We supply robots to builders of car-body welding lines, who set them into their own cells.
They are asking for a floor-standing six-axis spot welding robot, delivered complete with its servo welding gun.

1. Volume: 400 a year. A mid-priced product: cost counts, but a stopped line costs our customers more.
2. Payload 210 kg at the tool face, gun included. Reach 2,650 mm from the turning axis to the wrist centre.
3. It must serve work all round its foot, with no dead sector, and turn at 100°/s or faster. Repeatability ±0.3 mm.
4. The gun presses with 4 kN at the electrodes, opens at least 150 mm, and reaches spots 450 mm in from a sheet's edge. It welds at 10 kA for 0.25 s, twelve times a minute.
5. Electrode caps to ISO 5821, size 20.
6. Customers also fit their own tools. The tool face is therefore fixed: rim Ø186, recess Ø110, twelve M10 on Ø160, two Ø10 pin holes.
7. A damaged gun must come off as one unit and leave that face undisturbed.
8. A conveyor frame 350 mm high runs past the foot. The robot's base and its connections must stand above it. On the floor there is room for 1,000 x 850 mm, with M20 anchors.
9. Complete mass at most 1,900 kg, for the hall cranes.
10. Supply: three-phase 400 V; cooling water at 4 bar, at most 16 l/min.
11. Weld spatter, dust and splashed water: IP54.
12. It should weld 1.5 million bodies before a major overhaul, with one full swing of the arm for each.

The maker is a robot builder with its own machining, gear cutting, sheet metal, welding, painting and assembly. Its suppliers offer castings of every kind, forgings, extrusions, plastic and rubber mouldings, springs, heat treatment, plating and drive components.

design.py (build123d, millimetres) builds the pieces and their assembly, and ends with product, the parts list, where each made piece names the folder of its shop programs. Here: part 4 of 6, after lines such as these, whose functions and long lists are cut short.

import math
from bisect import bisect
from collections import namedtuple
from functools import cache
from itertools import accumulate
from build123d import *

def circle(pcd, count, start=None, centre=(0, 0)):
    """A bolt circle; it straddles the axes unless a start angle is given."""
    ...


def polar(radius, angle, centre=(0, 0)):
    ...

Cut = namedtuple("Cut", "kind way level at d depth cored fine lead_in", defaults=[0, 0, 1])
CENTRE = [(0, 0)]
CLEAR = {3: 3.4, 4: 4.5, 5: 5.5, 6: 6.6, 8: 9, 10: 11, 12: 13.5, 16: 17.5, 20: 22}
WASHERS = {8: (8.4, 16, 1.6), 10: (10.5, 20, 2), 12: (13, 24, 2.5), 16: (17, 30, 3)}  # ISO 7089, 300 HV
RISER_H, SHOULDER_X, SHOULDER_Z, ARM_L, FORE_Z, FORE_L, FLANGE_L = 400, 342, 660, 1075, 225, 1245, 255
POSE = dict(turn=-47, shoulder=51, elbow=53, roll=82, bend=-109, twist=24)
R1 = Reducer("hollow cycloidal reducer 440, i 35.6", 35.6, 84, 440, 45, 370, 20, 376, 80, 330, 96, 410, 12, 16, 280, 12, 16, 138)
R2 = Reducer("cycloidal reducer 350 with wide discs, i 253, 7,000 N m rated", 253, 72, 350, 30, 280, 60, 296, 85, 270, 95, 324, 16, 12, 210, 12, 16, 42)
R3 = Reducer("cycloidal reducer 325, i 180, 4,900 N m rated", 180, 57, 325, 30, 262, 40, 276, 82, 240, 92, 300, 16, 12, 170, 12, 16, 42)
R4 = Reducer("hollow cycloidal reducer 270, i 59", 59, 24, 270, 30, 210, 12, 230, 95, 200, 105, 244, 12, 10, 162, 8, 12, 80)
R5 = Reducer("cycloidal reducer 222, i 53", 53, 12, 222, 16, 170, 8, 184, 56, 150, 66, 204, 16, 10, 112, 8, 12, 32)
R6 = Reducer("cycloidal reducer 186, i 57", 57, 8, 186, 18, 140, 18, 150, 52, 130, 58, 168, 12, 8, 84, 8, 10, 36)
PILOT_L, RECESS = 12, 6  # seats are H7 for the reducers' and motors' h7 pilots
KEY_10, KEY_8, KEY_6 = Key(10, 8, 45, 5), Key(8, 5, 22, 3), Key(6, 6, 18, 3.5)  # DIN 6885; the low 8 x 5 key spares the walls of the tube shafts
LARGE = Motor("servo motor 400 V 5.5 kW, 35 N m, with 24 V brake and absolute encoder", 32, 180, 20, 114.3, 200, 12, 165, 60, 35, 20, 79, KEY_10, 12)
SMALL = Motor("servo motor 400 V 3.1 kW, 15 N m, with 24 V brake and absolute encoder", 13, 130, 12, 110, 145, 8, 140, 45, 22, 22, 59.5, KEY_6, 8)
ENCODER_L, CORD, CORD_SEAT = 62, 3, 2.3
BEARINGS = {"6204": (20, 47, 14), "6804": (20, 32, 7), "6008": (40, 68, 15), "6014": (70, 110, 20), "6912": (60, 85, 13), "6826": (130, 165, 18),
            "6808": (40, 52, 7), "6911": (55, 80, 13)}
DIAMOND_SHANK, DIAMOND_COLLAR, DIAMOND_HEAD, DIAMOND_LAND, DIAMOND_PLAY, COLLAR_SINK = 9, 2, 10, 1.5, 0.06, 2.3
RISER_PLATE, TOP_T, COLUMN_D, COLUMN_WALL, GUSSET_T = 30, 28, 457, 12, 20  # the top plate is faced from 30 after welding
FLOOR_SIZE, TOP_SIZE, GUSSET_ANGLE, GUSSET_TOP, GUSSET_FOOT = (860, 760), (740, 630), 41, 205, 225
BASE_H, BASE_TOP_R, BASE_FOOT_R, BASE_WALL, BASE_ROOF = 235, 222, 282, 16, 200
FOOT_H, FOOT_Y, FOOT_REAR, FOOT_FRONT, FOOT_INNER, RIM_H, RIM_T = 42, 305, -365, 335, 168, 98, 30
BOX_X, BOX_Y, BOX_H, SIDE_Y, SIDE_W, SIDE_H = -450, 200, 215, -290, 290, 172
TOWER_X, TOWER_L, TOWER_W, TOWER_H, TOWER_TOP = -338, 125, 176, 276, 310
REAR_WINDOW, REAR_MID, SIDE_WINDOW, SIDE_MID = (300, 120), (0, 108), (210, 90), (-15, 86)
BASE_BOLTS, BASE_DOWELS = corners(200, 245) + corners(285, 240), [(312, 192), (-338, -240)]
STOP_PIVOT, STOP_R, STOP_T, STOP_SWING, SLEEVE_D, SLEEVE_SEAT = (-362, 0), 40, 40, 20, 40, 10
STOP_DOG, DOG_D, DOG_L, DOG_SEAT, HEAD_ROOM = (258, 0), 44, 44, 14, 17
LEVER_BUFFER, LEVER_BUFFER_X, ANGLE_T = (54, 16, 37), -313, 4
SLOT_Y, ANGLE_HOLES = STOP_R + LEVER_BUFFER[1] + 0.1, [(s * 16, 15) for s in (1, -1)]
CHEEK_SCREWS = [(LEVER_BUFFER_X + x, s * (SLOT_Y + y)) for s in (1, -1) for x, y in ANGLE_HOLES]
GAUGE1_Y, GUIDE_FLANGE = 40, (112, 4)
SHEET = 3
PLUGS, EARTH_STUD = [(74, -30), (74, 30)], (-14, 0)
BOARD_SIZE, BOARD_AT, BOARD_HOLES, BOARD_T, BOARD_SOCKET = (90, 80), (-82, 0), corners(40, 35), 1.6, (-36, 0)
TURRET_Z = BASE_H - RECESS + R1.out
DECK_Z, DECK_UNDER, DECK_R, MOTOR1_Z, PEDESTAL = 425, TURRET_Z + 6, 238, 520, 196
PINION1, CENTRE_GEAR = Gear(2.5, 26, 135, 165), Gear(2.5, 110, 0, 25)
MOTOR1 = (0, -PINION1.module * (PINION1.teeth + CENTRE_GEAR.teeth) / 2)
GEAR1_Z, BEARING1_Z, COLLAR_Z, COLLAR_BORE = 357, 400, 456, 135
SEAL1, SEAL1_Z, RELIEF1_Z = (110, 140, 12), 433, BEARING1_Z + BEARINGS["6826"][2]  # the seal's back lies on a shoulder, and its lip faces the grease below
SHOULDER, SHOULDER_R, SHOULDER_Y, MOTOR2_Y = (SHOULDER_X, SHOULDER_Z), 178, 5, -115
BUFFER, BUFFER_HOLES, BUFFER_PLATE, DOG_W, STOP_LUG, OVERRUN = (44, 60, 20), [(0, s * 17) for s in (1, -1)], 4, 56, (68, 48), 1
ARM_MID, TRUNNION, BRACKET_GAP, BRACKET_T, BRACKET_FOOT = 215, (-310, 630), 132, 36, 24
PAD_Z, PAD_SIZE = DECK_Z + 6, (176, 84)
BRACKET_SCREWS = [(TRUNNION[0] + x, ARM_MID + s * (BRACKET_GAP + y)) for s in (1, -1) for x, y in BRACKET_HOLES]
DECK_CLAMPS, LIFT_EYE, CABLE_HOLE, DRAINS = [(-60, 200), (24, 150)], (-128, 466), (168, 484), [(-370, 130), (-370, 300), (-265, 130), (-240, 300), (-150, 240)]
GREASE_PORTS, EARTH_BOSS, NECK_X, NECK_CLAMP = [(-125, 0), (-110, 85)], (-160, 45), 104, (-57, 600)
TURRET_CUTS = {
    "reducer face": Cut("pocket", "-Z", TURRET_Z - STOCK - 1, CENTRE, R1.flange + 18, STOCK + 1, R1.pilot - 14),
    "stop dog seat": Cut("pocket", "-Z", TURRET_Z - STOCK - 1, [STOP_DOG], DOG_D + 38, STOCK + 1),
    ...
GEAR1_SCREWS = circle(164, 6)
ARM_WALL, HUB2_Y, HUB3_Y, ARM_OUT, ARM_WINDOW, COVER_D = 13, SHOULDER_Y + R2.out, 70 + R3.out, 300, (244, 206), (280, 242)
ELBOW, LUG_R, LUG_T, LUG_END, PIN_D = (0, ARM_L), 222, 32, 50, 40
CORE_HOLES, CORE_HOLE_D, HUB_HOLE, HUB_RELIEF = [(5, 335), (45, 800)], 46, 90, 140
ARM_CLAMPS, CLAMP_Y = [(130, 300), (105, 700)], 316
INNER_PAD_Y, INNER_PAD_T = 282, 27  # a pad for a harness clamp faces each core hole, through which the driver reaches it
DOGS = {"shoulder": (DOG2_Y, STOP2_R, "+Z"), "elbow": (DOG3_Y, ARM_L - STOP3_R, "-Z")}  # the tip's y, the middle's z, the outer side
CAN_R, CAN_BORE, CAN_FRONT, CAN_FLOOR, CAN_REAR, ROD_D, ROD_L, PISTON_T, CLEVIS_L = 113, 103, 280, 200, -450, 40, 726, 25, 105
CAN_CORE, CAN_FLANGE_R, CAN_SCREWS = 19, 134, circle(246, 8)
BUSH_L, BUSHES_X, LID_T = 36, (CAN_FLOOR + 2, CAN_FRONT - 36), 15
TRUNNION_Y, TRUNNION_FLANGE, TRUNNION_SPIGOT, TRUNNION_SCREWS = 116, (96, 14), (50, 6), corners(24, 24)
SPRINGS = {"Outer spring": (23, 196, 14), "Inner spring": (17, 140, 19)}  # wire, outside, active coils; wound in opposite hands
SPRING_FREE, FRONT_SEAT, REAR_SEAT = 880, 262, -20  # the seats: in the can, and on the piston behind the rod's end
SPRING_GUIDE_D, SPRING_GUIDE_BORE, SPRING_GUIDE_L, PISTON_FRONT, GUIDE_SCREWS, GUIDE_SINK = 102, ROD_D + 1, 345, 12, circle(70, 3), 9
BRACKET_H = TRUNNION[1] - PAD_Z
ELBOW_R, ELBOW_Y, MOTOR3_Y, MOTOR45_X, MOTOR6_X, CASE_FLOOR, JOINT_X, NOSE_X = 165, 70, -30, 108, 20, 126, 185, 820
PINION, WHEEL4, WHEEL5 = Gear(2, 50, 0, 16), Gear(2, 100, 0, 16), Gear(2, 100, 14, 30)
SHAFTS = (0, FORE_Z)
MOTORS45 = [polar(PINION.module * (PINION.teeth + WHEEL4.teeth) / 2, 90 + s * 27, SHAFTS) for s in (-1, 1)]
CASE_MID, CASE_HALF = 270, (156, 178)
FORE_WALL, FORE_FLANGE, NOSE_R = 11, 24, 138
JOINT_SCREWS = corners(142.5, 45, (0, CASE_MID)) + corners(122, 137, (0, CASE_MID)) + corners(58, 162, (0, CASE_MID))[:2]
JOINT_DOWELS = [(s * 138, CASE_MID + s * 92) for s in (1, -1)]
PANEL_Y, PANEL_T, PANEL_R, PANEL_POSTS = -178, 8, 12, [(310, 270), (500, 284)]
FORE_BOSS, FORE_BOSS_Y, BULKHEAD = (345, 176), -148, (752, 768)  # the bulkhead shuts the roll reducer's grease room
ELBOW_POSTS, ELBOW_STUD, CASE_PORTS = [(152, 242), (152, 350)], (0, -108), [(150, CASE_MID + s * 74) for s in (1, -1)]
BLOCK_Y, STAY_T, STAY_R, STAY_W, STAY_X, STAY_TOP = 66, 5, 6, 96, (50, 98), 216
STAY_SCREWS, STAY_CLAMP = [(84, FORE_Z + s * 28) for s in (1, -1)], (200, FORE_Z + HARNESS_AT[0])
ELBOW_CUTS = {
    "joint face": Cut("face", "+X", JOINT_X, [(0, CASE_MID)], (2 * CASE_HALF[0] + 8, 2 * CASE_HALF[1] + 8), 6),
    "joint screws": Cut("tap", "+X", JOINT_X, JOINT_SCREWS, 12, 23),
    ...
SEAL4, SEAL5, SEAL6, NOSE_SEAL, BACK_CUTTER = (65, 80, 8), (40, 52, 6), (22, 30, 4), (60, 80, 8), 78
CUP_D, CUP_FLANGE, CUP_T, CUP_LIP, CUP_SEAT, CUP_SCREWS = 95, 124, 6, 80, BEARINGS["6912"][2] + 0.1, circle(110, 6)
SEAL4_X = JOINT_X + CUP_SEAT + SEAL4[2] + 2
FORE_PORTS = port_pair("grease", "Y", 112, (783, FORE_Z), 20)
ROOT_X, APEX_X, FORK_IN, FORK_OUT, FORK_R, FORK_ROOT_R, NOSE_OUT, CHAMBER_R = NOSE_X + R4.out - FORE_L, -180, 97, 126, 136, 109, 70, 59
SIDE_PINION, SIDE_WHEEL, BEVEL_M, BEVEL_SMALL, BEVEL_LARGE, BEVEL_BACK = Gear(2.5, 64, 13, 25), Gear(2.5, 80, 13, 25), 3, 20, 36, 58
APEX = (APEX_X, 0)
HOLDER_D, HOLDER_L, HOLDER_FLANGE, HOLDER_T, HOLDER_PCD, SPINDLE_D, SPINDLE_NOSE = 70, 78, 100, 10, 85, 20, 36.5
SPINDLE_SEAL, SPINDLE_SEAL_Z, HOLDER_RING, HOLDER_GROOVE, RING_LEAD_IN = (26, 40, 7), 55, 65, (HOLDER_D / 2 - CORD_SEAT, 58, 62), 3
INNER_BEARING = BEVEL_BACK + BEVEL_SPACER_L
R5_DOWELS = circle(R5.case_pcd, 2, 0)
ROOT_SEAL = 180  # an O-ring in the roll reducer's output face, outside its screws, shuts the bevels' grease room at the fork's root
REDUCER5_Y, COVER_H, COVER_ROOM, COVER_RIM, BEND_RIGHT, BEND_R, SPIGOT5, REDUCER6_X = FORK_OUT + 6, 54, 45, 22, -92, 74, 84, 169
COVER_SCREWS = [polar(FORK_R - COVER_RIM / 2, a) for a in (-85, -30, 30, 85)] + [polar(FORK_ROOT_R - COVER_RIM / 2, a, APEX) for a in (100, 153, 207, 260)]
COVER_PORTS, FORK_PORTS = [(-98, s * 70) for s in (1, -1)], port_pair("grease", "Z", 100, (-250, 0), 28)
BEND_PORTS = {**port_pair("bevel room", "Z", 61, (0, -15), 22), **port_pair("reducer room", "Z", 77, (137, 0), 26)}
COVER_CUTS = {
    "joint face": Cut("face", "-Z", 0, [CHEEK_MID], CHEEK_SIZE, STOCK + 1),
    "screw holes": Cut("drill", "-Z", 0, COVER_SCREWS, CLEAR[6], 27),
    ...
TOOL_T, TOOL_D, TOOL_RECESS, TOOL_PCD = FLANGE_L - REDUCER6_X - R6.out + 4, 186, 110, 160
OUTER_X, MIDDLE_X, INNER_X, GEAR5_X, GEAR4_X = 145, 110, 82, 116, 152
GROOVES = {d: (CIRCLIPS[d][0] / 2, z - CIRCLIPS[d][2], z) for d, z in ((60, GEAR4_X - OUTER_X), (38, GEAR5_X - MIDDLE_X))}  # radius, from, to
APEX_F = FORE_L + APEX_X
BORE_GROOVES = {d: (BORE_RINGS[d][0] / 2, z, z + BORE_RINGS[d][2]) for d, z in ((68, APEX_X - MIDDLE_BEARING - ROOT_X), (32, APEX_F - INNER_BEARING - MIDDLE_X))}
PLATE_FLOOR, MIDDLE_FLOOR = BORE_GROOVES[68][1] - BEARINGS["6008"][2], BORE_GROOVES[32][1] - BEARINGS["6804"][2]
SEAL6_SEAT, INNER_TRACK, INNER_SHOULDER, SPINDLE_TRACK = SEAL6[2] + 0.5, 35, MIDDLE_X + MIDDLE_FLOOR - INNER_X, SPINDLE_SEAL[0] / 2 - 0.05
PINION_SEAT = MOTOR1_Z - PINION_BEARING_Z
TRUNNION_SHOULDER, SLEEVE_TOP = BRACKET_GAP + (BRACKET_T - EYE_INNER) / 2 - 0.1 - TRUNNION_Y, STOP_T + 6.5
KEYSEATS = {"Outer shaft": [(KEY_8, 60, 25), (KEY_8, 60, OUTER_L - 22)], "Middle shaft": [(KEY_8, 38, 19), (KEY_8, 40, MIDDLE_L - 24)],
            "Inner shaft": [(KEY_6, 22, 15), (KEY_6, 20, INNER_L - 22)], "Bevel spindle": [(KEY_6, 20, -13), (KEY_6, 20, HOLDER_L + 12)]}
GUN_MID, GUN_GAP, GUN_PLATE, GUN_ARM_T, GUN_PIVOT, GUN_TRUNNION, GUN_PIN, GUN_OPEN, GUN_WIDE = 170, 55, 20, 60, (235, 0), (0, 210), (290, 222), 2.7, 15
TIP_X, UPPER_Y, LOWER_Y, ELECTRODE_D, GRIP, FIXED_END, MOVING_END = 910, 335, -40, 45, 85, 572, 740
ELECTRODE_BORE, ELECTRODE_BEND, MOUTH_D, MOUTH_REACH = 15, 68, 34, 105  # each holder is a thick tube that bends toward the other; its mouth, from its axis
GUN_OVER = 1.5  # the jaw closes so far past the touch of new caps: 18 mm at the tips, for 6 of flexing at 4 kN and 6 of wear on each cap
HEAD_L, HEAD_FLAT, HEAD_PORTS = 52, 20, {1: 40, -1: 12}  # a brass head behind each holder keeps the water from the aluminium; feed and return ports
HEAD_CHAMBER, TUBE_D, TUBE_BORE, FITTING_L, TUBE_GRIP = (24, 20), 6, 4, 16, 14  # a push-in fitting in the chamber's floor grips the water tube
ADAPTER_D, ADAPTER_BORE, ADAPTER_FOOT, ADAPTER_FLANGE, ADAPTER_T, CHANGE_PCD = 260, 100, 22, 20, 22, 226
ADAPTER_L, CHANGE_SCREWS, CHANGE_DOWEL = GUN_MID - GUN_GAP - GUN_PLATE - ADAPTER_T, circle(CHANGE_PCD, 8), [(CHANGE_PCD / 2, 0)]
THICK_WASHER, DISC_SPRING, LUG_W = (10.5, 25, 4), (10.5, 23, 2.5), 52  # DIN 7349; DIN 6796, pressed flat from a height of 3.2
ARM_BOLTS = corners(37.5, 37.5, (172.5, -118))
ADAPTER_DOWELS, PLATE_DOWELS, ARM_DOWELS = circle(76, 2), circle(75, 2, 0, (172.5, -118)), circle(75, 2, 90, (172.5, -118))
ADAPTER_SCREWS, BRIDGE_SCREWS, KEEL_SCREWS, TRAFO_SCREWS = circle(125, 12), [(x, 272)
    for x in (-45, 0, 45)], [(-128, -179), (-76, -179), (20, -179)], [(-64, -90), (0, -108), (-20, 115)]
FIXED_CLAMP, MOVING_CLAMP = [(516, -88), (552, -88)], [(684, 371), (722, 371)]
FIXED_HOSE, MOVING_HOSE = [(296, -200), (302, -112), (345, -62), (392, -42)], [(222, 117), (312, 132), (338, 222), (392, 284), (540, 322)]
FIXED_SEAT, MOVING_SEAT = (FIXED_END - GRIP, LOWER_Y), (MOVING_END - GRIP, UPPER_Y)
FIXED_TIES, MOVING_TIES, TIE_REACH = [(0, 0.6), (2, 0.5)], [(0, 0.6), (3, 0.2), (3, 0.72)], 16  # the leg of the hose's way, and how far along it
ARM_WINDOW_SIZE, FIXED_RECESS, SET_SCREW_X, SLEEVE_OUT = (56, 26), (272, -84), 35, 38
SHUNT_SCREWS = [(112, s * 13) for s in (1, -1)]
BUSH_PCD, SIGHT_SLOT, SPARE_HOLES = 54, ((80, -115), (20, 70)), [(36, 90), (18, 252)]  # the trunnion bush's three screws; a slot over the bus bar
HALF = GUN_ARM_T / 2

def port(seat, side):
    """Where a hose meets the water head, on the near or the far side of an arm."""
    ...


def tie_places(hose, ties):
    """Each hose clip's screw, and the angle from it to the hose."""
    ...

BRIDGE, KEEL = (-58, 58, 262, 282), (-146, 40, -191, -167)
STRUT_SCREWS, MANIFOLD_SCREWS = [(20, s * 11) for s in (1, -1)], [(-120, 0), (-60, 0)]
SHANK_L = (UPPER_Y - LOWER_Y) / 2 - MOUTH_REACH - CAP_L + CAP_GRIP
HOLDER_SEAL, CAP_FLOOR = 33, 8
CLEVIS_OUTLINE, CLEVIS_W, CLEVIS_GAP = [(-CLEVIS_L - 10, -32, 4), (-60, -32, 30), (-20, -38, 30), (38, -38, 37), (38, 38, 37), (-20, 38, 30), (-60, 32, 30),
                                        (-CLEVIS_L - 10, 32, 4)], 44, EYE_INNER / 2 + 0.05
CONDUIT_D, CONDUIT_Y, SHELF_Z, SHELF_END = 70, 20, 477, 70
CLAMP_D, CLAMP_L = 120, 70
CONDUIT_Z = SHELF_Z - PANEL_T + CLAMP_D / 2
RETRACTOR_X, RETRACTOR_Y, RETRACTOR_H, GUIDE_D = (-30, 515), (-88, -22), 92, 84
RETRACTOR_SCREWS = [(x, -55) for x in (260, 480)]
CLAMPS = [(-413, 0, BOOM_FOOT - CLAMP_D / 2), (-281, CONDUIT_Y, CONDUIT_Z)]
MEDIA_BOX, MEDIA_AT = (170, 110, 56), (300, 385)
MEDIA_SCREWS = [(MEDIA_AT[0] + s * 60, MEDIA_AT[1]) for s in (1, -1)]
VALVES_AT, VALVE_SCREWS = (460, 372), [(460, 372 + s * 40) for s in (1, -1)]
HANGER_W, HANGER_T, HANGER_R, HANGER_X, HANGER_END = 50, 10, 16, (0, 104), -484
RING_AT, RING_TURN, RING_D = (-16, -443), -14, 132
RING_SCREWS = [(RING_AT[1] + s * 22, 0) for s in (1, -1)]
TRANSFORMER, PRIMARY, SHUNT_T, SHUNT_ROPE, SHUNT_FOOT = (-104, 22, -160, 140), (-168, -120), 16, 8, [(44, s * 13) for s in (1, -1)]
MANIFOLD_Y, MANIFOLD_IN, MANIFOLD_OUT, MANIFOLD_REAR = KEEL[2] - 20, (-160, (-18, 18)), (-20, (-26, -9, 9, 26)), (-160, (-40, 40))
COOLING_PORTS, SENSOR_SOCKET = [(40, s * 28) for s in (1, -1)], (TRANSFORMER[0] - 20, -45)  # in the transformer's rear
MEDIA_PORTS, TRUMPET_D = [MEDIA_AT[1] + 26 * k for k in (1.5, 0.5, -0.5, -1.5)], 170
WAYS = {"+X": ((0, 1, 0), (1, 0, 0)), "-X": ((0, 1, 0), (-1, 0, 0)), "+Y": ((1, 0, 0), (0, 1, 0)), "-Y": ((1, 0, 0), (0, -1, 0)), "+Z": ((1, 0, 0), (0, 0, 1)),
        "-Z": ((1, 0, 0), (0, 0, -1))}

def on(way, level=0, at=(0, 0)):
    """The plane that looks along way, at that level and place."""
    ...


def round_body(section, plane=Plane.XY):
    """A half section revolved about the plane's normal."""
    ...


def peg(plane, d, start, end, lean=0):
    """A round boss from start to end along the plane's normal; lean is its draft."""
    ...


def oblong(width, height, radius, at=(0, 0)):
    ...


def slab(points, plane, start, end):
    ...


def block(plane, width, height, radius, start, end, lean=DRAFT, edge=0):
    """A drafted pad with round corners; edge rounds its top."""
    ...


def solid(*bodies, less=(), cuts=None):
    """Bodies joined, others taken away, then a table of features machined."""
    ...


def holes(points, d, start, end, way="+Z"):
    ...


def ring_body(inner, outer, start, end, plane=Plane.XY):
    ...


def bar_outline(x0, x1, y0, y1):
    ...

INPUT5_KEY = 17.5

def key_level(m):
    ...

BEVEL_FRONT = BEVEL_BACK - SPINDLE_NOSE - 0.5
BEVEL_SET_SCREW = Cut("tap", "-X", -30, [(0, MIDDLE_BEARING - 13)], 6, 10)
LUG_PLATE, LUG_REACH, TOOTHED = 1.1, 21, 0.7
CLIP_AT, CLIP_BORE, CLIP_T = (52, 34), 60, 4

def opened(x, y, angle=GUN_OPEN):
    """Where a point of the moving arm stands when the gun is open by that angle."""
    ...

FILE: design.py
def make_water_manifold():
    """A feed gallery on the near side and a return gallery on the far side, each with a way for the transformer and one for each arm."""
    tails = [(on("+X", 0, (MANIFOLD_Y, z)), d, x) for (x, ports), d in ((MANIFOLD_IN, 20), (MANIFOLD_OUT, 14), (MANIFOLD_REAR, 14)) for z in ports]
    return solid(slab(oblong(100, 100, 6, (-90, 0)), Plane.XZ, -KEEL[2], 34 - KEEL[2]), *[peg(plane, d, -90, x) for plane, d, x in tails],
                 less=holes(MANIFOLD_SCREWS, CLEAR[8], KEEL[2] - 34, KEEL[2], "+Y") + [peg(plane, d - 7, -90, x) for plane, d, x in tails]
                 + [peg(on("+Z", 0, (-90, MANIFOLD_Y)), 16, s * 3, s * 46) for s in (1, -1)])


RING_CUTS = {"screws": Cut("tap", "+X", HANGER_X[1] - HANGER_T, RING_SCREWS, 8, 16)}
RING = Pos(*RING_AT) * Rot(0, RING_TURN, 0)


def make_end_ring():
    return solid(RING * round_body([(42, -24), (RING_D / 2, -24, 3), (RING_D / 2, 24, 3), (42, 24, 4)]),
                 slab(oblong(70, 70, 6, (HANGER_X[1] - HANGER_T - 35, RING_AT[1])), Plane.XY, -14, 30), less=[RING * peg(Plane.XY, 84, -90, 90)],
                 cuts=RING_CUTS)


CLAMP_CUTS = {"screws": Cut("tap", "-Y", -CLAMP_D / 2, [(s * 20, 0) for s in (1, -1)], 8, 15)}


def make_conduit_clamp():
    bore, half = CONDUIT_D / 2 + 2, CLAMP_L / 2
    body = round_body([(bore, -half), (50, -half, 3), (50, 12 - half), (46, 14 - half), (46, half - 24), (CLAMP_D / 2 - 2, half - 18),
                       (CLAMP_D / 2 - 2, half, 3), (bore, half)], on("+X"))
    return solid(body, slab(oblong(CLAMP_L - 6, 50, 5), Plane.XZ, bore + 3, CLAMP_D / 2),
                 slab(oblong(20, 24, 4, (half - 11, 0)), Plane.XZ, -CLAMP_D / 2 - 14, -bore - 3), cuts=CLAMP_CUTS)


def make_conduit_trumpet():
    """On the clamp's mouth; a flat clears the boom."""
    mouth = CLAMP_L / 2
    return solid(round_body([(CLAMP_D / 2 - 2, mouth - 10), (TRUMPET_D / 2, mouth - 4, 2), (TRUMPET_D / 2, mouth + 8, 2), (CONDUIT_D / 2 + 14, mouth + 8),
                             (CONDUIT_D / 2 + 4, mouth), (CLAMP_D / 2 - 2, mouth)], on("+X")),
                 less=[slab(oblong(100, 200, 1), Plane.XZ, CLAMP_D / 2 - 8, TRUMPET_D), slab(oblong(60, 56, 1, (mouth - 30, 0)), Plane.XZ, -TRUMPET_D, TRUMPET_D)])


RETRACTOR_CUTS = {"screws": Cut("tap", "-Z", SHELF_Z, RETRACTOR_SCREWS, 8, 14)}


def make_retractor():
    near, far = RETRACTOR_Y
    return solid(slab(oblong(far - near, RETRACTOR_H, 10, ((near + far) / 2, SHELF_Z + RETRACTOR_H / 2)), Plane.YZ, *RETRACTOR_X),
                 *[block(on("-Y", near, (x, SHELF_Z + RETRACTOR_H / 2)), 110, 56, 8, -2, 4, 20) for x in range(RETRACTOR_X[0] + 75, RETRACTOR_X[1], 132)],
                 cuts=RETRACTOR_CUTS)


def make_retractor_guide():
    return solid(ring_body(CONDUIT_D + 6, GUIDE_D, RETRACTOR_X[0] - 60, RETRACTOR_X[1] + 30, on("+X", 0, (CONDUIT_Y, CONDUIT_Z))),
                 slab(bar_outline(RETRACTOR_Y[1], CONDUIT_Y - 40, CONDUIT_Z - 20, CONDUIT_Z + 20), Plane.YZ, *RETRACTOR_X))


VALVE_CUTS = {"screws": Cut("tap", "+Y", PANEL_Y, VALVE_SCREWS, 8, 15)}


def make_valve_island():
    stations = [(VALVES_AT[0], VALVES_AT[1] + 24 * k) for k in (-1.5, -0.5, 0.5, 1.5)]
    return solid(block(on("-Y", PANEL_Y, VALVES_AT), 76, 110, 4, 0, 22, 0), *[block(on("-Y", PANEL_Y, at), 70, 20, 3, 22, 50, 0) for at in stations],
                 cuts=VALVE_CUTS)


MEDIA_CUTS = {"screws": Cut("tap", "+Y", PANEL_Y, MEDIA_SCREWS, 8, 15)}


def make_media_box():
    return solid(block(on("-Y", PANEL_Y, MEDIA_AT), *MEDIA_BOX[:2], 12, 0, MEDIA_BOX[2], edge=6),
                 *[peg(on("-X", MEDIA_AT[0], (PANEL_Y - 28, z)), 24, 80, 130) for z in MEDIA_PORTS], cuts=MEDIA_CUTS)


# ---------------------------------------------------------------- where everything stands
BASE = Pos(0, 0, RISER_H)
TURRET = BASE * Rot(0, 0, POSE["turn"])
ARM = TURRET * Pos(SHOULDER_X, 0, SHOULDER_Z) * Rot(0, POSE["shoulder"], 0)
FORE = ARM * Pos(0, 0, ARM_L) * Rot(0, POSE["elbow"], 0)
FORK = FORE * Pos(FORE_L, 0, FORE_Z) * Rot(POSE["roll"], 0, 0)
BEND = FORK * Rot(0, POSE["bend"], 0)
TOOL = BEND * Pos(FLANGE_L, 0, 0) * Rot(POSE["twist"], 0, 0) * on("+X").location
GUN = TOOL * Pos(0, 0, GUN_MID)
JAW = GUN * Pos(*GUN_PIVOT) * Rot(0, 0, GUN_OPEN) * Pos(-GUN_PIVOT[0], -GUN_PIVOT[1])
FLIP = Rot(180, 0, 0)


def at(frame, way, level=0, place=(0, 0)):
    return frame * on(way, level, place).location


def point(frame, *p):
    return [round(v, 4) for v in (frame * Pos(*p)).position]


def heading(frame, way="+Z"):
    local = WAYS[way][1] if isinstance(way, str) else way
    return [round(v, 7) for v in ((frame * Pos(*local)).position - frame.position).normalized()]


def aimed(a, b):
    """Length and angle of the line from a to b."""
    return math.dist(a, b), math.degrees(math.atan2(b[1] - a[1], b[0] - a[0]))


def meshed(first, teeth, second, second_teeth, contact):
    """The second gear's place, turned until a gap of it takes a tooth of the first at the point of contact; and its ratio."""
    turns = [aimed((0, 0), tuple((f.inverse() * Pos(*contact)).position)[:2])[1] for f in (first, second)]
    tangents = [Vector(heading(f, (*polar(1, t + 90), 0))) for f, t in zip((first, second), turns)]
    sense = round(tangents[0].dot(tangents[1]))
    return second * Rot(0, 0, turns[1] - (sense * (turns[0] * teeth / 360 % 1) + 0.5) * 360 / second_teeth), sense * teeth / second_teeth


def spur_meshed(first, gear, second, second_gear):
    return meshed(first, gear.teeth, second, second_gear.teeth,
                  first.position + (second.position - first.position) * (gear.teeth / (gear.teeth + second_gear.teeth)))


def bevel_meshed(first, second, teeth):
    return meshed(first, teeth, second, teeth, first.position + (Vector(heading(first)) + Vector(heading(second))) * 30)


BALANCER_L, BALANCER_TILT = aimed(TRUNNION, polar(LUG_R, 180 - POSE["shoulder"], SHOULDER))
CAN = TURRET * Pos(TRUNNION[0], ARM_MID, TRUNNION[1]) * Rot(0, -BALANCER_TILT, 0)
CLEVIS = CAN * Pos(BALANCER_L, 0, 0) * Rot(90, 0, 0)
ROD = at(CAN, "+X", BALANCER_L - CLEVIS_L - ROD_L)
RAM_L, RAM_TILT = aimed(GUN_TRUNNION, opened(*GUN_PIN))
ACTUATOR = GUN * Pos(*GUN_TRUNNION) * Rot(0, 0, RAM_TILT)
STROKE_OPEN, STROKE_TOUCH, STROKE_END = (round(math.dist(GUN_TRUNNION, opened(*GUN_PIN, a)) - RAM_L, 2) for a in (GUN_WIDE, 0.01, -GUN_OVER))

REDUCERS = {R1: ("-Z", TURRET_Z), R2: ("+Y", SHOULDER_Y, SHOULDER), R3: ("+Y", ELBOW_Y), R4: ("+X", NOSE_X, SHAFTS), R5: ("-Y", REDUCER5_Y),
            R6: ("+X", REDUCER6_X)}
CASES = {r: at(frame, *REDUCERS[r]) for r, frame in ((R1, TURRET), (R2, TURRET), (R3, FORE), (R4, FORE), (R5, FORK), (R6, BEND))}
OUTPUTS = {R1: at(BASE, "-Z", TURRET_Z), R2: at(ARM, "+Y", SHOULDER_Y), R3: at(ARM, "+Y", ELBOW_Y, ELBOW), R4: at(FORK, "+X", ROOT_X - R4.out),
           R5: at(BEND, "-Y", REDUCER5_Y), R6: TOOL * Pos(0, 0, REDUCER6_X - FLANGE_L)}
MOTORS = {1: at(TURRET, "-Z", MOTOR1_Z, MOTOR1) * Rot(0, 0, 180), 2: at(TURRET, "+Y", MOTOR2_Y, SHOULDER) * Rot(0, 0, 180),
          3: at(FORE, "+Y", MOTOR3_Y) * Rot(0, 0, -90),
          4: at(FORE, "+X", MOTOR45_X, MOTORS45[0]), 5: at(FORE, "+X", MOTOR45_X, MOTORS45[1]) * Rot(0, 0, 90),
          6: at(FORE, "+X", MOTOR6_X, SHAFTS) * Rot(0, 0, 180)}
GEAR1, SHAFT = at(TURRET, "+Z", GEAR1_Z), at(FORE, "+X", 0, SHAFTS)
ROTORS, RATIOS = dict(MOTORS), {}
ROTORS[1], RATIOS[1] = spur_meshed(GEAR1, CENTRE_GEAR, MOTORS[1], PINION1)
ROTORS[4], RATIOS[4] = spur_meshed(SHAFT, WHEEL4, MOTORS[4], PINION)
ROTORS[5], RATIOS[5] = spur_meshed(SHAFT, WHEEL5, MOTORS[5], PINION)
ROTORS[6] = SHAFT * Pos(0, 0, MOTOR6_X)
SHAFT_BEVEL = SHAFT * Pos(0, 0, APEX_F) * FLIP
CROSS5, RATIOS["cross 5"] = bevel_meshed(SHAFT_BEVEL, at(FORK, "+Y", 0, APEX), BEVEL_LARGE)
INPUT5, RATIOS["input 5"] = spur_meshed(CROSS5, SIDE_PINION, at(FORK, "+Y"), SIDE_WHEEL)
CROSS6, RATIOS["cross 6"] = bevel_meshed(SHAFT_BEVEL, at(FORK, "-Y", 0, APEX), BEVEL_SMALL)
IDLER6, RATIOS["idler 6"] = spur_meshed(CROSS6, SIDE_PINION, at(FORK, "-Y"), SIDE_WHEEL)
INPUT6, RATIOS["input 6"] = bevel_meshed(IDLER6, at(BEND, "+X"), BEVEL_SMALL)

# ---------------------------------------------------------------- the build sheet: each copy's place, body and way in
PLACES, BODIES, JOINS = {}, {"base": []}, []


def fit(piece, body, places, *joins):
    """Enters copies of a piece on a body; joins are (other copy, kind)."""
    names = []
    for place in places if isinstance(places, list) else [places]:
        PLACES.setdefault(piece, []).append(place)
        names.append(f"{piece}-{len(PLACES[piece])}")
    BODIES.setdefault(body, []).extend(names)
    JOINS.extend([name, other, kind] for name in names for other, kind in joins)
    return names


def copies(piece, shape):
    return [place * shape for place in PLACES[piece]]


def last(piece):
    return f"{piece}-{len(PLACES[piece])}"


def put(names, frame=None, way="+Z", travel=200):
    return {"put": names, "from": heading(frame, way), "travel": travel} if frame else {"put": names}


def place(piece, body, frame, way="+Z", travel=200, *joins):
    """One copy, which comes in along an axis of its own."""
    return put(fit(piece, body, frame, *joins), frame, way, travel)


def start(piece, body, frame):
    return put(fit(piece, body, frame))


def group(name, steps, frame, way, travel):
    return [{"group": name, "steps": steps}, put([f"@{name}"], frame, way, travel)]


def screws(d, length, body, frame, way, level, points, travel=60, kind="Screw"):
    return put(fit(f"{kind} M{d}x{length}", body, [at(frame, way, level, p) for p in points]), frame, way, length + travel)


def tucked_screws(d, length, body, frame, way, level, points, centre, lift=2, washers=False, slant=0, travel=450):
    """Screws that are brought in from the side, under or beside other pieces: toward a centre, or toward a middle line."""
    steps, stack = [], [(f"Washer M{d}", 0, 0)] * washers + [(f"Screw M{d}x{length}", WASHERS[d][2] if washers else 0, length)]
    for p in points:
        outward = (at(frame, way, 0, p).position - at(frame, way, 0, (p[0] if centre[0] is None else centre[0], centre[1])).position).normalized()
        steps += [{"put": fit(piece, body, at(frame, way, level, p) * Pos(0, 0, z)), "path": [[(run + lift + 12 * (not run)) * v for v in heading(frame, way)], list((outward + Vector(heading(frame, way)) * slant) * travel)]}
                  for piece, z, run in stack]
    return steps


def plugs(body, frame, cut, piece="Screw plug"):
    return put(fit(piece, body, [at(frame, cut.way, cut.level, p) for p in cut.at]), frame, cut.way, 40)


def taper_plugs(body, frame, ports):
    return [plugs(body, frame, cut, "Taper plug") for cut in ports.values()]


def keyed(key, body, frame, shaft, z):
    return place(f"Key {key.width}x{key.height}", body, frame * Pos(shaft / 2 - key.seat, 0, z), "+X", 30)


def tucked_key(key, body, frame, shaft, z, way):
    """A key whose seat lies partly under another piece: it comes along the shaft."""
    return {"put": keyed(key, body, frame, shaft, z)["put"], "path": [[5 * v for v in heading(frame, "+X")], [80 * v for v in heading(frame, way)]]}


def end_screw(body, frame, way, level, travel=60):
    """A washer and a button screw that keep a gear on a shaft's end."""
    face = at(frame, way, level)
    return [place("Small end washer", body, face, "+Z", travel), screws(8, 16, body, face, "+Z", 3, CENTRE, travel, "Button screw")]


def large_end_screw(body, face, travel=60):
    return [place("Large end washer", body, face, "+Z", travel), screws(12, 25, body, face, "+Z", 4, CENTRE, travel)]


def bearing(name, frame, inner, outer, way, travel, shaft=None, seat=None):
    names = fit(f"Inner ring {name}", inner, frame, *[(shaft, "press")] * bool(shaft)) + fit(f"Outer ring {name}", outer, frame,
        *[(seat, "press")] * bool(seat))
    return put(names, frame, way, travel)


def o_ring(bore, body, face):
    return place(f"O-ring {round(bore + 5)}", body, face * Pos(0, 0, CORD_SEAT - CORD / 2), "-Z", 80)


def motor(k, body, rotor):
    m, size = (LARGE, "Large") if k < 4 else (SMALL, "Small")
    parts = [name for part in ("stator", "brake", "encoder") for name in fit(f"{size} {part}", body, MOTORS[k])] + fit(f"{size} rotor", rotor, ROTORS[k])
    return [put(parts), o_ring(m.spigot, body, MOTORS[k] * FLIP), keyed(m.key, rotor, ROTORS[k], m.shaft, key_level(m))]


def mounted_motor(k, body, steps):
    m = LARGE if k < 4 else SMALL
    return [*group(f"motor {k}", steps, MOTORS[k], "-Z", 260), screws(m.screw, 40 if k < 4 else 25, body, MOTORS[k], "-Z", -m.plate, circle(m.pcd, 4), 280)]


def reducer(r, name, case, output, *inputs):
    steps = [put(fit(f"{name} reducer case", case, CASES[r]) + fit(f"{name} reducer output", output, OUTPUTS[r])
                 + [n for body, frame in inputs for n in fit(f"{name} reducer input", body, frame)])]
    return steps if r is R5 else steps + [o_ring(r.pilot, case, CASES[r])]


def case_screws(r, length, body, travel=60):
    return screws(r.case_m, length, body, CASES[r], "+Z", r.thick, circle(r.case_pcd, r.case_n), travel)


def input_gear(k, name):
    body = f"rotor {k}"
    return [place(f"{name} reducer input", body, ROTORS[k], "+Z", 90), screws(12, 80, body, ROTORS[k], "+Z", 135, CENTRE)]


def buffers(tip, z):
    """One on each flank of a dog of the lower arm."""
    faces = [at(ARM, way, s * DOG_W / 2, (tip + 1 + BUFFER[0] / 2, z)) for way, s in (("+X", 1), ("-X", -1))]
    return [step for face in faces for step in (place("Stop buffer", "lower arm", face, "+Z", 40), screws(8, 20, "lower arm", face, "+Z", BUFFER_PLATE, BUFFER_HOLES))]


def clips(body, frames, piece="Cable clip"):
    return [put(fit(piece, body, frames), frames[0], "+Z", 60), put(fit("Screw M8x16", body, [f * Pos(0, 0, CLIP_T) for f in frames]), frames[0], "+Z", 70)]


def inner_clamp(frame, hole, hub):
    """It goes into the lower arm by a hub's window, and its screw by the core hole."""
    path = [heading(ARM, "-Y"), heading(ARM, (0, 0, hub[1] - hole[1])), heading(ARM, "+Y")]
    return [{"put": fit("Harness clamp", "lower arm", frame), "path": [[run * v for v in way] for way, run in zip(path, (18, abs(hub[1] - hole[1]), 200))]},
            screws(8, 16, "lower arm", frame, "+Z", CLIP_T, CENTRE, 170)]


def washed(piece, body, frame, way, level, points):
    """Washers, nuts or glands on the faces at that level."""
    return put(fit(piece, body, [at(frame, way, level, p) for p in points]), frame, way, 40)


def terminal_bolts(length, body, face, points):
    """The bolts of a joint in the weld current, each on a disc spring and a thick washer."""
    return [washed("Thick washer", body, face, "+Z", 0, points), washed("Disc spring", body, face, "+Z", THICK_WASHER[2], points),
            screws(10, length, body, face, "+Z", THICK_WASHER[2] + DISC_SPRING[2], points, 20, "Hexagon bolt")]


def banjo(body, face):
    return [place("Hose elbow", body, face, "+Z", 30), place("Banjo bolt", body, face, "+Z", 50)]


def earthed(body, face, *turns):
    """A toothed washer on bare metal, and one lug for each wire."""
    return [place("Toothed washer", body, face, "+Z", 30), *[place("Earth lug", body, face * Pos(0, 0, TOOTHED + k * LUG_PLATE) * Rot(0, 0, a), "+Z", 30)
        for k, a in enumerate(turns)]]


def cartridge(body, shaft, seat, turning, bevel=None):
    """A spindle in two bearings in its holder; seat and turning stand at the bevel's apex."""
    holder, spindle = seat * Pos(0, 0, BEVEL_BACK), turning * Pos(0, 0, BEVEL_BACK)
    steps = [start("Bearing holder", body, holder), place("Holder shim", body, holder * Pos(0, 0, HOLDER_L - HOLDER_T), "-Z", 90),
             place(f"O-ring {HOLDER_RING}", body, holder * Pos(0, 0, sum(HOLDER_GROOVE[1:]) / 2), "-Z", 90),
             place("Spindle seal", body, holder * Pos(0, 0, SPINDLE_SEAL_Z), "+Z", 40, (last("Bearing holder"), "press")),
             place("Bevel spindle", shaft, spindle, "-Z", 150)]
    steps += [bearing("6204", spindle * Pos(0, 0, z), shaft, body, way, 70, last("Bevel spindle"), last("Bearing holder"))
              for z, way in ((0, "-Z"), (HOLDER_L - 14, "+Z"))]
    steps += [keyed(key, shaft, spindle, d, z) for key, d, z in KEYSEATS["Bevel spindle"]]
    return steps + ([place(bevel, shaft, turning, "-Z", 60), *end_screw(shaft, turning, "-Z", BEVEL_FRONT)] if bevel else [])


def mounted_cartridge(name, body, seat, turning, bevel="Small bevel"):
    return [*group(name, cartridge(body, name, seat, turning, bevel), seat, "+Z", 200),
            screws(6, 16, body, seat, "+Z", BEVEL_BACK + HOLDER_L - 4, circle(HOLDER_PCD, 4), 80)]


def side_gear(piece, body, turning):
    return [place(piece, body, turning * Pos(0, 0, BEVEL_BACK + HOLDER_L), "+Z", 60), *end_screw(body, turning, "+Z", BEVEL_BACK + HOLDER_L + 25)]


def wrist_cover(way):
    face = at(FORK, way, FORK_OUT * (1 if way == "+Y" else -1))
    return [place("Wrist cover", "fork", face, "+Z", 80), screws(6, 30, "fork", face, "+Z", 19, COVER_SCREWS), plugs("fork", face, COVER_CUTS["oil ports"])]


def arm_cover(piece, centre, d):
    face = at(ARM, "+Y", ARM_OUT, centre)
    return [place(piece, "lower arm", face, "+Z", 60), screws(6, 12, "lower arm", face, "+Z", SHEET, circle(d - 18, 6), kind="Button screw"),
            place("Grommet", "lower arm", face, "+Z", 40, (last(piece), "snap"))]

def electrode(body, frame, y, way, side, length):
    """A holder with its water tube, water head, shank and cap; way is the side of the other electrode."""
    holder, seat = f"{side} holder", frame * Plane((TIP_X - length, y, 0), WAYS[way][1], (1, 0, 0)).location
    head, shank = at(frame, "+X", TIP_X - length, (y, 0)), at(seat, "+X", MOUTH_REACH, (0, length))
    steps = [start(holder, body, seat), {"put": fit(f"{side} water tube", body, seat), "in_place": "threaded"},
             *group(f"{side} water head", [start("Water head", body, head), o_ring(HOLDER_SEAL - 11, body, head * FLIP),
                                           place("Tube fitting", body, head * Pos(0, 0, -HEAD_CHAMBER[1]), "+Z", 40, (last(f"{side} water tube"), "clamp"))],
                    head, "-Z", 60),
             place("Electrode shank", body, shank, "+Z", 120, (last(holder), "press")),
             place("Electrode cap", body, shank * Pos(0, 0, SHANK_L), "+Z", 40, (last("Electrode shank"), "press"))]
    return group(holder, steps, seat, "+Z", GRIP + HEAD_L + 20)


def gun_arm_steps(body, frame, arm, seat, way, side, clamp, ties):
    steps = [*electrode(body, frame, seat[1], way, side, TIP_X - seat[0]), screws(10, 45, body, frame, "+Z", HALF - 11, clamp),
             place("Set screw", body, at(frame, "+Z", ELECTRODE_D / 2 + 10, (seat[0] + SET_SCREW_X, seat[1])), "+Z", 30)]
    JOINS.append([last(f"{side} holder"), arm, "clamp"])
    for face, s in (("+Z", 1), ("-Z", -1)):
        steps += [*banjo(body, at(frame, face, s * HEAD_FLAT, port(seat, s))),
                  put(fit("Hose clip", body, [at(frame, face, s * HALF, p) * Rot(0, 0, s * turn) for p, turn in ties]), frame, face, 30),
                  screws(5, 10, body, frame, face, s * (HALF + 3), [p for p, _ in ties], 30)]
    return steps


def diamond_pin(d, body, face, centre, host, sunk=True):
    """It stands in a face, with its reliefs toward and away from the place that centres the joint; its collar is sunk there or in the other piece."""
    toward = aimed((0, 0), tuple((face.inverse() * centre).position)[:2])[1]
    return place(f"Diamond pin {d}", body, face * Pos(0, 0, -COLLAR_SINK * sunk) * Rot(0, 0, toward), "+Z", 40, (host, "press"))


def dowels(frame, level, points, way, host, d=8, sunk=True):
    """A round dowel at the first place, and a diamond pin at the second."""
    first, *others = (at(frame, way, level, p) for p in points)
    return [place(f"Dowel {d}x24", "gun", first * Pos(0, 0, -12), "+Z", 40, (host, "press")), *(diamond_pin(d, "gun", face, first, host, sunk) for face in others)]


def trunnion_bush(face, host):
    return [place("Trunnion bush", "gun", face, "+Z", 40, (host, "press")), screws(5, 16, "gun", face, "+Z", GUN_PLATE + 5, circle(BUSH_PCD, 3, 30), 20)]


FAR, NEAR = GUN * Pos(0, 0, -GUN_GAP - GUN_PLATE), GUN * Pos(0, 0, GUN_GAP)
REAR, SIDE = at(BASE, "-X", BOX_X, REAR_MID), at(BASE, "-Y", SIDE_Y, SIDE_MID)
GUSSETS = [Rot(0, 0, a) * Pos(COLUMN_D / 2, GUSSET_T / 2, RISER_PLATE) * Rot(90, 0, 0)
           for a in (GUSSET_ANGLE - 12, 192 - GUSSET_ANGLE, 168 + GUSSET_ANGLE, 12 - GUSSET_ANGLE)]
BRACKETS = [TURRET * Pos(TRUNNION[0], ARM_MID + s * BRACKET_GAP, PAD_Z) * Rot(0, 0, 90 - 90 * s) for s in (1, -1)]
CLIPS = [at(TURRET, "+Z", DECK_Z + 3, p) for p in DECK_CLAMPS] + [at(ARM, "+Y", CLAMP_Y, p) for p in ARM_CLAMPS]
INNER_CLAMPS = [at(ARM, "-Y", INNER_PAD_Y, p) * Rot(0, 0, turn) for p, turn in zip(CORE_HOLES, (0, 180))]
ELBOW_CLAMP = at(FORE, "-X", STAY_X[0], STAY_CLAMP) * Rot(0, 0, 90)
NECK_CLIP, PLATE_EARTH, TURRET_EARTH = at(TURRET, "-X", NECK_X, NECK_CLAMP), at(REAR, "-Z", 0, EARTH_STUD), at(TURRET, "+Z", DECK_Z + 3, EARTH_BOSS)
ELBOW_EARTH = at(FORE, "-Y", MOTOR3_Y, ELBOW_STUD)
LUGS = [at(GUN, "+Y", 30, (SHUNT_FOOT[0][0], 0)), at(JAW, "-X", 225, (SHUNT_SCREWS[0][0], 0))]
BOARD = REAR * Pos(*BOARD_AT, SHEET - 8) * FLIP
COOLING_ELBOWS = [at(GUN, "-X", TRANSFORMER[0], p) for p in COOLING_PORTS]
LOW_CLAMP = FORE * Pos(*CLAMPS[0]) * Rot(-90, 0, 0)
PROTECTOR = GUN * Plane((275, -410, -285), z_dir=(-0.7, -0.7, 0.1)).location
GUN_TIES = [GUN * Plane(p, z_dir=way).location for p, way in (((-250, -480, 70), (-0.7, 0.6, -0.4)), ((-330, -330, 10), (-0.2, 1, -0.2)))]
BASE_TIES = [Plane(p, z_dir=way).location for p, way in (((-190, -520, 230), (-0.5, -0.4, -0.7)), ((-310, -620, 75), (-0.7, -0.5, -0.5)))]

riser = [
    start("Floor plate", "base", Pos()),
    place("Riser column", "base", Pos(0, 0, RISER_PLATE), "+Z", 100, ("Floor plate-1", "weld")),  # fillet welds
    put(fit("Riser gusset", "base", GUSSETS, ("Floor plate-1", "weld"), ("Riser column-1", "weld"), ("Top plate-1", "weld")), BASE, "+Z", 400),
    place("Top plate", "base", Pos(0, 0, RISER_H - TOP_T), "+Z", 100, ("Riser column-1", "weld")),
    place("Dowel 12x40", "base", at(BASE, "+Z", -18, BASE_DOWELS[0]), "+Z", 60, ("Top plate-1", "press")),
    place("Diamond pin", "base", at(BASE, "+Z", -18, BASE_DOWELS[1]) * Rot(0, 0, aimed(*BASE_DOWELS)[1]), "+Z", 60, ("Top plate-1", "press")),
]
turn_axis = group("foot", [
    start("Turret", "turret", TURRET),
    place("Tube seal", "turret", at(TURRET, "-Z", SEAL1_Z), "+Z", 160, ("Turret-1", "press")),
    *group("reducer 1", [
        *reducer(R1, "Turn", "turret", "base"),
        place("Cable tube", "base", at(BASE, "+Z", BASE_H - RECESS), "-Z", 260, ("Turn reducer output-1", "press")),
        # the 6826 is pressed on at the bench, with the gear's web on the anvil; its outer ring stands still under the tooth load, and slides into an H7 seat
        *group("centre gear", [
            start("Turn reducer input", "centre gear", CASES[R1]),
            place("Centre gear", "centre gear", GEAR1, "+Z", 130),
            screws(8, 35, "centre gear", GEAR1, "+Z", CENTRE_GEAR.end, GEAR1_SCREWS),
            bearing("6826", at(TURRET, "+Z", BEARING1_Z), "centre gear", "turret", "+Z", 60, "Centre gear-1"),
        ], GEAR1, "+Z", 200),
    ], TURRET, "-Z", 200),
    case_screws(R1, 70, "turret"),
    place("Cable bush", "turret", at(TURRET, "+Z", COLLAR_Z), "+Z", 60, ("Turret-1", "press")),  # split, and closed round the harness
    place("Stop dog", "turret", at(TURRET, "-Z", TURRET_Z, STOP_DOG), "+Z", 60),
    screws(16, 70, "turret", TURRET, "-Z", TURRET_Z - DOG_L + HEAD_ROOM, [STOP_DOG]),
    *group("base", [
        start("Base", "base", BASE),
        place("Cable guide", "base", at(BASE, "+Z", BASE_H - RECESS - GUIDE_FLANGE[1]), "+Z", 60),
        put(fit("Lever buffer", "base", [at(BASE, "+Z", TOWER_TOP, (LEVER_BUFFER_X, s * SLOT_Y)) * Rot(0, 0, 90 - 90 * s) for s in (1, -1)]), BASE, "+Z", 60),
        screws(8, 20, "base", BASE, "+Z", TOWER_TOP + ANGLE_T, CHEEK_SCREWS),
        place("Stop lever", "stop lever", at(BASE, "+Z", TOWER_H + 0.2, STOP_PIVOT), "+Z", 60),
        place("Stop sleeve", "base", at(BASE, "+Z", TOWER_H, STOP_PIVOT), "+Z", 70),
        screws(16, 60, "base", BASE, "+Z", TOWER_H + SLEEVE_TOP - HEAD_ROOM, [STOP_PIVOT]),
    ], BASE, "-Z", 200),
    screws(16, 50, "base", BASE, "-Z", BASE_ROOF + 3, circle(R1.out_pcd, R1.out_n), 200),
], BASE, "+Z", 100) + [
    *tucked_screws(20, 70, "base", BASE, "+Z", FOOT_H - 2, BASE_BOLTS, (None, 0), RIM_H - FOOT_H + 6),
    *mounted_motor(1, "turret", [
        *motor(1, "turret", "rotor 1"),
        *group("turn pinion", [start("Turn pinion", "rotor 1", ROTORS[1]),
                               bearing("6911", ROTORS[1] * Pos(0, 0, PINION_SEAT - BEARINGS["6911"][2]), "rotor 1", "turret", "-Z", 110, "Turn pinion-1")],
               ROTORS[1], "+Z", 90),
        *large_end_screw("rotor 1", ROTORS[1] * Pos(0, 0, LARGE.reach + 0.5), 110)]),
    plugs("turret", TURRET, TURRET_CUTS["grease ports 1"]),
    *clips("turret", CLIPS[:1], "Harness clamp"), *clips("turret", CLIPS[1:2]), *clips("turret", [NECK_CLIP]),
    *earthed("turret", TURRET_EARTH, 180, 90), screws(6, 12, "turret", TURRET_EARTH, "+Z", TOOTHED + 2 * LUG_PLATE, CENTRE, kind="Button screw"),
]
shoulder_axis = [
    *group("reducer 2", reducer(R2, "Shoulder", "turret", "lower arm"), TURRET, "+Y", 200),
    case_screws(R2, 50, "turret"),
    *group("lower arm", [
        start("Lower arm", "lower arm", ARM),
        bearing("GEM40", at(ARM, "+Y", ARM_MID, (-LUG_R, 0)), "rod", "lower arm", "+Z", 140, None, "Lower arm-1"),
        *buffers(*DOGS["shoulder"][:2]), *buffers(*DOGS["elbow"][:2]),
    ], ARM, "+Y", 200),
    screws(16, 50, "lower arm", ARM, "+Y", HUB2_Y + 26, circle(R2.out_pcd, R2.out_n), 200),
    *mounted_motor(2, "turret", [*motor(2, "turret", "rotor 2"), *input_gear(2, "Shoulder")]),
    plugs("turret", TURRET, TURRET_CUTS["grease ports 2"]),
]
balancer = group("balancer", [
    start("Balancer can", "can", CAN),
    *[place("Balancer bush", "can", at(CAN, "+X", x), "+Z", 100, ("Balancer can-1", "press")) for x in BUSHES_X],
    *[step for face in (at(CAN, "+Y", TRUNNION_Y), at(CAN, "-Y", -TRUNNION_Y)) for step in (
        place("Trunnion pin", "can", face, "+Z", 50), screws(8, 20, "can", face, "+Z", TRUNNION_FLANGE[1] - 8.5, TRUNNION_SCREWS))],
    *[place(name, "can", ROD * Pos(0, 0, REAR_SEAT), "-Z", 795) for name in SPRINGS],
    *group("piston", [
        start("Balancer rod", "rod", ROD), place("Spring piston", "rod", ROD, "-Z", 40), screws(20, 60, "rod", ROD, "-Z", -PISTON_T, CENTRE),
        place("Spring guide", "rod", ROD * Pos(0, 0, PISTON_FRONT), "+Z", ROD_L),
        screws(8, 70, "rod", ROD, "-Z", REAR_SEAT - PISTON_T + GUIDE_SINK, GUIDE_SCREWS, 20),
    ], ROD, "-Z", 935),
    place("Rod clevis", "rod", CLEVIS, "+X", 40),
    screws(20, 55, "rod", CLEVIS, "+X", -85, CENTRE, 130),
    place("Balancer lid", "can", at(CAN, "-X", CAN_REAR), "+Z", 40),
    screws(8, 30, "can", CAN, "-X", CAN_REAR - LID_T, CAN_SCREWS),
    place("Breather", "can", at(CAN, "-X", CAN_REAR - LID_T), "+Z", 40),
    *[step for k, frame in enumerate(BRACKETS, 1) for step in group(f"bracket {k}", [
        start("Trunnion bracket", "turret", frame),
        bearing("GEM40", at(frame, "+Y", BRACKET_T / 2, (0, BRACKET_H)), "can", "turret", "-Z", 60, None, f"Trunnion bracket-{k}")], frame, "+Y", 80)],
], TURRET, (-1, 0, 0.35), 500) + [
    screws(16, 45, "turret", TURRET, "+Z", PAD_Z + BRACKET_FOOT - 2, BRACKET_SCREWS, 220),
    place("Clevis pin", "rod", CLEVIS * FLIP, "+Z", 140),
    *large_end_screw("rod", at(CLEVIS, "+Z", CLEVIS_W), 20),
]
elbow_axis = group("elbow", [
    start("Elbow housing", "forearm", FORE),
    *group("reducer 3", reducer(R3, "Elbow", "forearm", "lower arm"), FORE, "+Y", 200),
    case_screws(R3, 50, "forearm"),
    place("Dowel 10x28", "forearm", at(FORE, "+X", JOINT_X - 15, JOINT_DOWELS[0]), "+Z", 60, ("Elbow housing-1", "press")),
    diamond_pin(10, "forearm", at(FORE, "+X", JOINT_X, JOINT_DOWELS[1]), at(FORE, "+X", JOINT_X, JOINT_DOWELS[0]), "Elbow housing-1"),
    plugs("forearm", FORE, ELBOW_CUTS["oil ports"]),
], ARM, "-Y", 200) + [
    screws(16, 55, "lower arm", ARM, "+Y", HUB3_Y + 30, circle(R3.out_pcd, R3.out_n, centre=ELBOW), 140),
    *mounted_motor(3, "forearm", [*motor(3, "forearm", "rotor 3"), *input_gear(3, "Elbow")]),
    plugs("forearm", FORE, ELBOW_CUTS["grease ports"]),
    *earthed("forearm", ELBOW_EARTH, 180), screws(6, 12, "forearm", ELBOW_EARTH, "+Z", TOOTHED + LUG_PLATE, CENTRE, kind="Button screw"),
]
OUTER, MIDDLE, INNER, CUP = (SHAFT * Pos(0, 0, x) for x in (OUTER_X, MIDDLE_X, INNER_X, JOINT_X))
ROOT = at(FORK, "+X", ROOT_X)
wrist = group("wrist", [
    start("Wrist fork", "fork", FORK), *taper_plugs("fork", FORK, FORK_PORTS),
    diamond_pin(8, "fork", at(FORK, "+Y", REDUCER5_Y - R5.thick, R5_DOWELS[0]), FORK, "Wrist fork-1"),
    *mounted_cartridge("cross 5", "fork", at(FORK, "+Y", 0, APEX), CROSS5, None),
    {"put": fit("Cross bevel", "cross 5", CROSS5), "path": [[40 * v for v in heading(FORK, "-Y")], [240 * v for v in heading(FORK, "-X")]]},
    *end_screw("cross 5", CROSS5, "-Z", BEVEL_FRONT, 180),
    *mounted_cartridge("cross 6", "fork", at(FORK, "-Y", 0, APEX), CROSS6),
    *group("bend housing", [
        start("Bend housing", "bend", BEND), *taper_plugs("bend", BEND, BEND_PORTS),
        bearing("6014", at(BEND, "+Y", BEND_RIGHT), "fork", "bend", "-Z", 50, "Bearing holder-4", "Bend housing-1"),
        *mounted_cartridge("input 6", "bend", at(BEND, "+X"), INPUT6),
        *group("reducer 6", reducer(R6, "Twist", "bend", "gun", ("input 6", INPUT6 * Pos(0, 0, REDUCER6_X))), BEND, "+X", 80),
        case_screws(R6, 30, "bend"),
        place("Tool flange", "gun", TOOL, "+Z", 40),
        screws(10, 30, "gun", TOOL, "+Z", -RECESS - 11, circle(R6.out_pcd, R6.out_n)),
    ], BEND, "+X", 260),
    *group("reducer 5", [*reducer(R5, "Bend", "fork", "bend", ("input 5", INPUT5 * Pos(0, 0, REDUCER5_Y) * FLIP)),
                         keyed(KEY_6, "input 5", INPUT5, SPINDLE_D, REDUCER5_Y + INPUT5_KEY)], FORK, "+Y", 120),
    screws(R5.case_m, 35, "fork", CASES[R5], "-Z", 0, circle(R5.case_pcd, R5.case_n)),
    screws(12, 70, "bend", OUTPUTS[R5], "-Z", 14, circle(R5.out_pcd, R5.out_n)),
    *mounted_cartridge("idler 6", "fork", at(FORK, "-Y"), IDLER6),
    *side_gear("Side pinion", "cross 5", CROSS5), *side_gear("Side wheel", "input 5", INPUT5), *wrist_cover("+Y"),
    *side_gear("Side pinion", "cross 6", CROSS6), *side_gear("Side wheel", "idler 6", IDLER6), *wrist_cover("-Y"),
    *group("inner shafts", [
        start("Middle shaft", "shaft 5", MIDDLE),
        *group("bearing plate", [
            start("Bearing plate", "fork", ROOT),
            bearing("6008", ROOT * Pos(0, 0, PLATE_FLOOR), "shaft 5", "fork", "+Z", 40, "Middle shaft-1", "Bearing plate-1"),
            place("Circlip 68", "fork", ROOT * Pos(0, 0, BORE_GROOVES[68][1] + 0.05), "+Z", 20, ("Bearing plate-1", "snap")),
        ], MIDDLE, "+Z", 120),
        *group("inner shaft", [start("Inner shaft", "shaft 6", INNER),
                               bearing("6804", SHAFT_BEVEL * Pos(0, 0, INNER_BEARING), "shaft 6", "shaft 5", "-Z", 60, "Inner shaft-1", "Middle shaft-1")],
               INNER, "+Z", 1000),
        place("Snap ring", "shaft 5", MIDDLE * Pos(0, 0, BORE_GROOVES[32][1] + 0.05), "+Z", 60, ("Middle shaft-1", "snap")),
        place("Bevel spacer", "shaft 6", SHAFT_BEVEL * Pos(0, 0, BEVEL_BACK), "-Z", 60),
        keyed(KEY_6, "shaft 6", INNER, *KEYSEATS["Inner shaft"][1][1:]),
        tucked_key(KEY_8, "shaft 5", MIDDLE, *KEYSEATS["Middle shaft"][1][1:], "+Z"),
        # a light press; its key drives it, and its set screw keeps it against the bearing
        place("Shaft bevel", "shaft 5", SHAFT_BEVEL, "-Z", 90, ("Middle shaft-1", "press")),
        place("Set screw", "shaft 5", at(SHAFT_BEVEL, BEVEL_SET_SCREW.way, BEVEL_SET_SCREW.level, BEVEL_SET_SCREW.at[0]), "+Z", 50),
        place("Small bevel", "shaft 6", SHAFT_BEVEL, "-Z", 60),
        *end_screw("shaft 6", SHAFT_BEVEL, "-Z", BEVEL_FRONT),
    ], FORK, "-X", 200),
    *group("reducer 4", [*reducer(R4, "Roll", "forearm", "fork", ("shaft 4", CASES[R4])), o_ring(ROOT_SEAL, "fork", ROOT * FLIP)], FORK, "-X", 900),
    screws(12, 100, "fork", OUTPUTS[R4], "-Z", 30, circle(R4.out_pcd, R4.out_n)),
], FORE, "+X", 800)
forearm = group("forearm", [
    start("Forearm", "forearm", FORE), *taper_plugs("forearm", FORE, FORE_PORTS),
    place("Shaft seal", "forearm", at(FORE, "-X", SEAL4_X, SHAFTS), "+Z", 60, ("Forearm-1", "press")),
    *group("bearing cup", [start("Bearing cup", "forearm", CUP), bearing("6912", CUP, "shaft 4", "forearm", "+Z", 40, "Outer shaft-1", "Bearing cup-1")],
           CUP, "-Z", 40),
    screws(6, 20, "forearm", CUP, "-Z", -CUP_T, CUP_SCREWS),
    place("Outer shaft", "shaft 4", OUTER, "+Z", 720),
    place("Nose seal", "forearm", at(FORE, "+X", BULKHEAD[1] - NOSE_SEAL[2] - 1, SHAFTS), "+Z", 120, ("Forearm-1", "press")),
    tucked_key(KEY_8, "shaft 4", OUTER, *KEYSEATS["Outer shaft"][0][1:], "-Z"), keyed(KEY_8, "shaft 4", OUTER, *KEYSEATS["Outer shaft"][1][1:]),
    place("Roll wheel", "shaft 4", SHAFT * Pos(0, 0, GEAR4_X), "-Z", 60),
    place("Circlip 60", "shaft 4", OUTER * Pos(0, 0, GROOVES[60][1] + 0.1), "-Z", 20, ("Outer shaft-1", "snap")),
    *wrist,
    *tucked_screws(10, 40, "forearm", FORE, "-X", NOSE_X - FORE_FLANGE + 2, circle(R4.case_pcd, R4.case_n, centre=SHAFTS), SHAFTS, washers=True),
    bearing("6808", OUTER * Pos(0, 0, 7), "shaft 5", "shaft 4", "-Z", 110, None, "Outer shaft-1"),
    place("Middle seal", "shaft 4", OUTER * Pos(0, 0, SEAL5[2] + 0.5) * FLIP, "+Z", 110, ("Outer shaft-1", "press")),
    keyed(KEY_8, "shaft 5", MIDDLE, *KEYSEATS["Middle shaft"][0][1:]),
    place("Bend wheel", "shaft 5", SHAFT * Pos(0, 0, GEAR5_X), "-Z", 90),
    place("Circlip 38", "shaft 5", MIDDLE * Pos(0, 0, GROOVES[38][1] + 0.05), "-Z", 50, ("Middle shaft-1", "snap")),
    place("Inner seal", "shaft 5", MIDDLE * Pos(0, 0, SEAL6_SEAT) * FLIP, "+Z", 50, ("Middle shaft-1", "press")),
    keyed(KEY_6, "shaft 6", INNER, *KEYSEATS["Inner shaft"][0][1:]),
], FORE, "+X", 200) + tucked_screws(12, 40, "forearm", FORE, "+X", JOINT_X + FORE_FLANGE - 4, JOINT_SCREWS, (None, CASE_MID), 7, True, 0.6, 360)
# The wrist's motors go in one by one after the forearm: the shafts are still free, and the chamfered teeth and the key turn them into line
wrist_motors = [
    *mounted_motor(4, "forearm", [*motor(4, "forearm", "rotor 4"), place("Wrist pinion", "rotor 4", ROTORS[4] * Pos(0, 0, SMALL.reach + 0.5) * FLIP, "-Z", 60),
                                  *end_screw("rotor 4", ROTORS[4], "+Z", SMALL.reach + 0.5)]),
    *mounted_motor(5, "forearm", [*motor(5, "forearm", "rotor 5"), place("Wrist pinion", "rotor 5", ROTORS[5] * Pos(0, 0, SMALL.collar), "+Z", 60),
                                  *end_screw("rotor 5", ROTORS[5], "+Z", SMALL.reach + 0.5)]),
    *mounted_motor(6, "forearm", [*motor(6, "forearm", "shaft 6"), place("Shaft coupling", "shaft 6", ROTORS[6] * Pos(0, 0, SMALL.collar), "+Z", 60),
                                  place("Set screw", "shaft 6", at(ROTORS[6], "-X", -SMALL.shaft / 2 - 10, (0, SMALL.collar + 18)), "+Z", 30)]),
]
adapter = [
    diamond_pin(10, "gun", TOOL * Pos(TOOL_PCD / 2, 0), TOOL, "Tool flange-1", sunk=False),
    place("Gun adapter", "gun", TOOL, "+Z", 60),
    screws(10, 40, "gun", TOOL, "+Z", ADAPTER_FOOT, circle(TOOL_PCD, 12)),
    *dowels(TOOL, ADAPTER_L, CHANGE_DOWEL, "+Z", "Gun adapter-1", d=10),
]
gun = group("gun", [
    start("Adapter plate", "gun", TOOL * Pos(0, 0, ADAPTER_L)), *dowels(FAR, 0, ADAPTER_DOWELS, "+Z", "Adapter plate-1"),
    *group("gun frame", [
        start("Gun plate", "gun", FAR), *dowels(FAR, GUN_PLATE, PLATE_DOWELS, "+Z", "Gun plate-1", sunk=False),
        *trunnion_bush(at(GUN, "-Z", -GUN_GAP, GUN_TRUNNION) * Rot(0, 0, 180), "Gun plate-1"),
        place("Gun bridge", "gun", GUN), place("Gun keel", "gun", GUN),
        screws(8, 35, "gun", FAR, "-Z", 0, BRIDGE_SCREWS + KEEL_SCREWS),
    ], GUN, "+Z", 60),
    screws(8, 30, "gun", FAR, "+Z", GUN_PLATE - 9, ADAPTER_SCREWS, 130),
    place("Transformer", "gun", GUN),
    screws(10, 40, "gun", FAR, "-Z", 0, TRAFO_SCREWS),
    *[step for face in COOLING_ELBOWS for step in banjo("gun", face)],
    place("Arm spacer", "gun", GUN * Pos(0, 0, -GUN_GAP)),
    place("Pivot spacer", "gun", at(GUN, "+Z", -GUN_GAP, GUN_PIVOT)),
    *group("fixed arm", [
        start("Fixed arm", "gun", GUN), *dowels(GUN, -HALF, ARM_DOWELS, "-Z", "Fixed arm-1"),
        put(fit("Bolt insulator", "gun", [at(GUN, "+Z", 0.1 - HALF, p) for p in ARM_BOLTS]), GUN, "+Z", 80),
        *gun_arm_steps("gun", GUN, "Fixed arm-1", FIXED_SEAT, "+Y", "Lower", FIXED_CLAMP, tie_places(FIXED_HOSE, FIXED_TIES)),
    ], GUN, "+Z", 200),
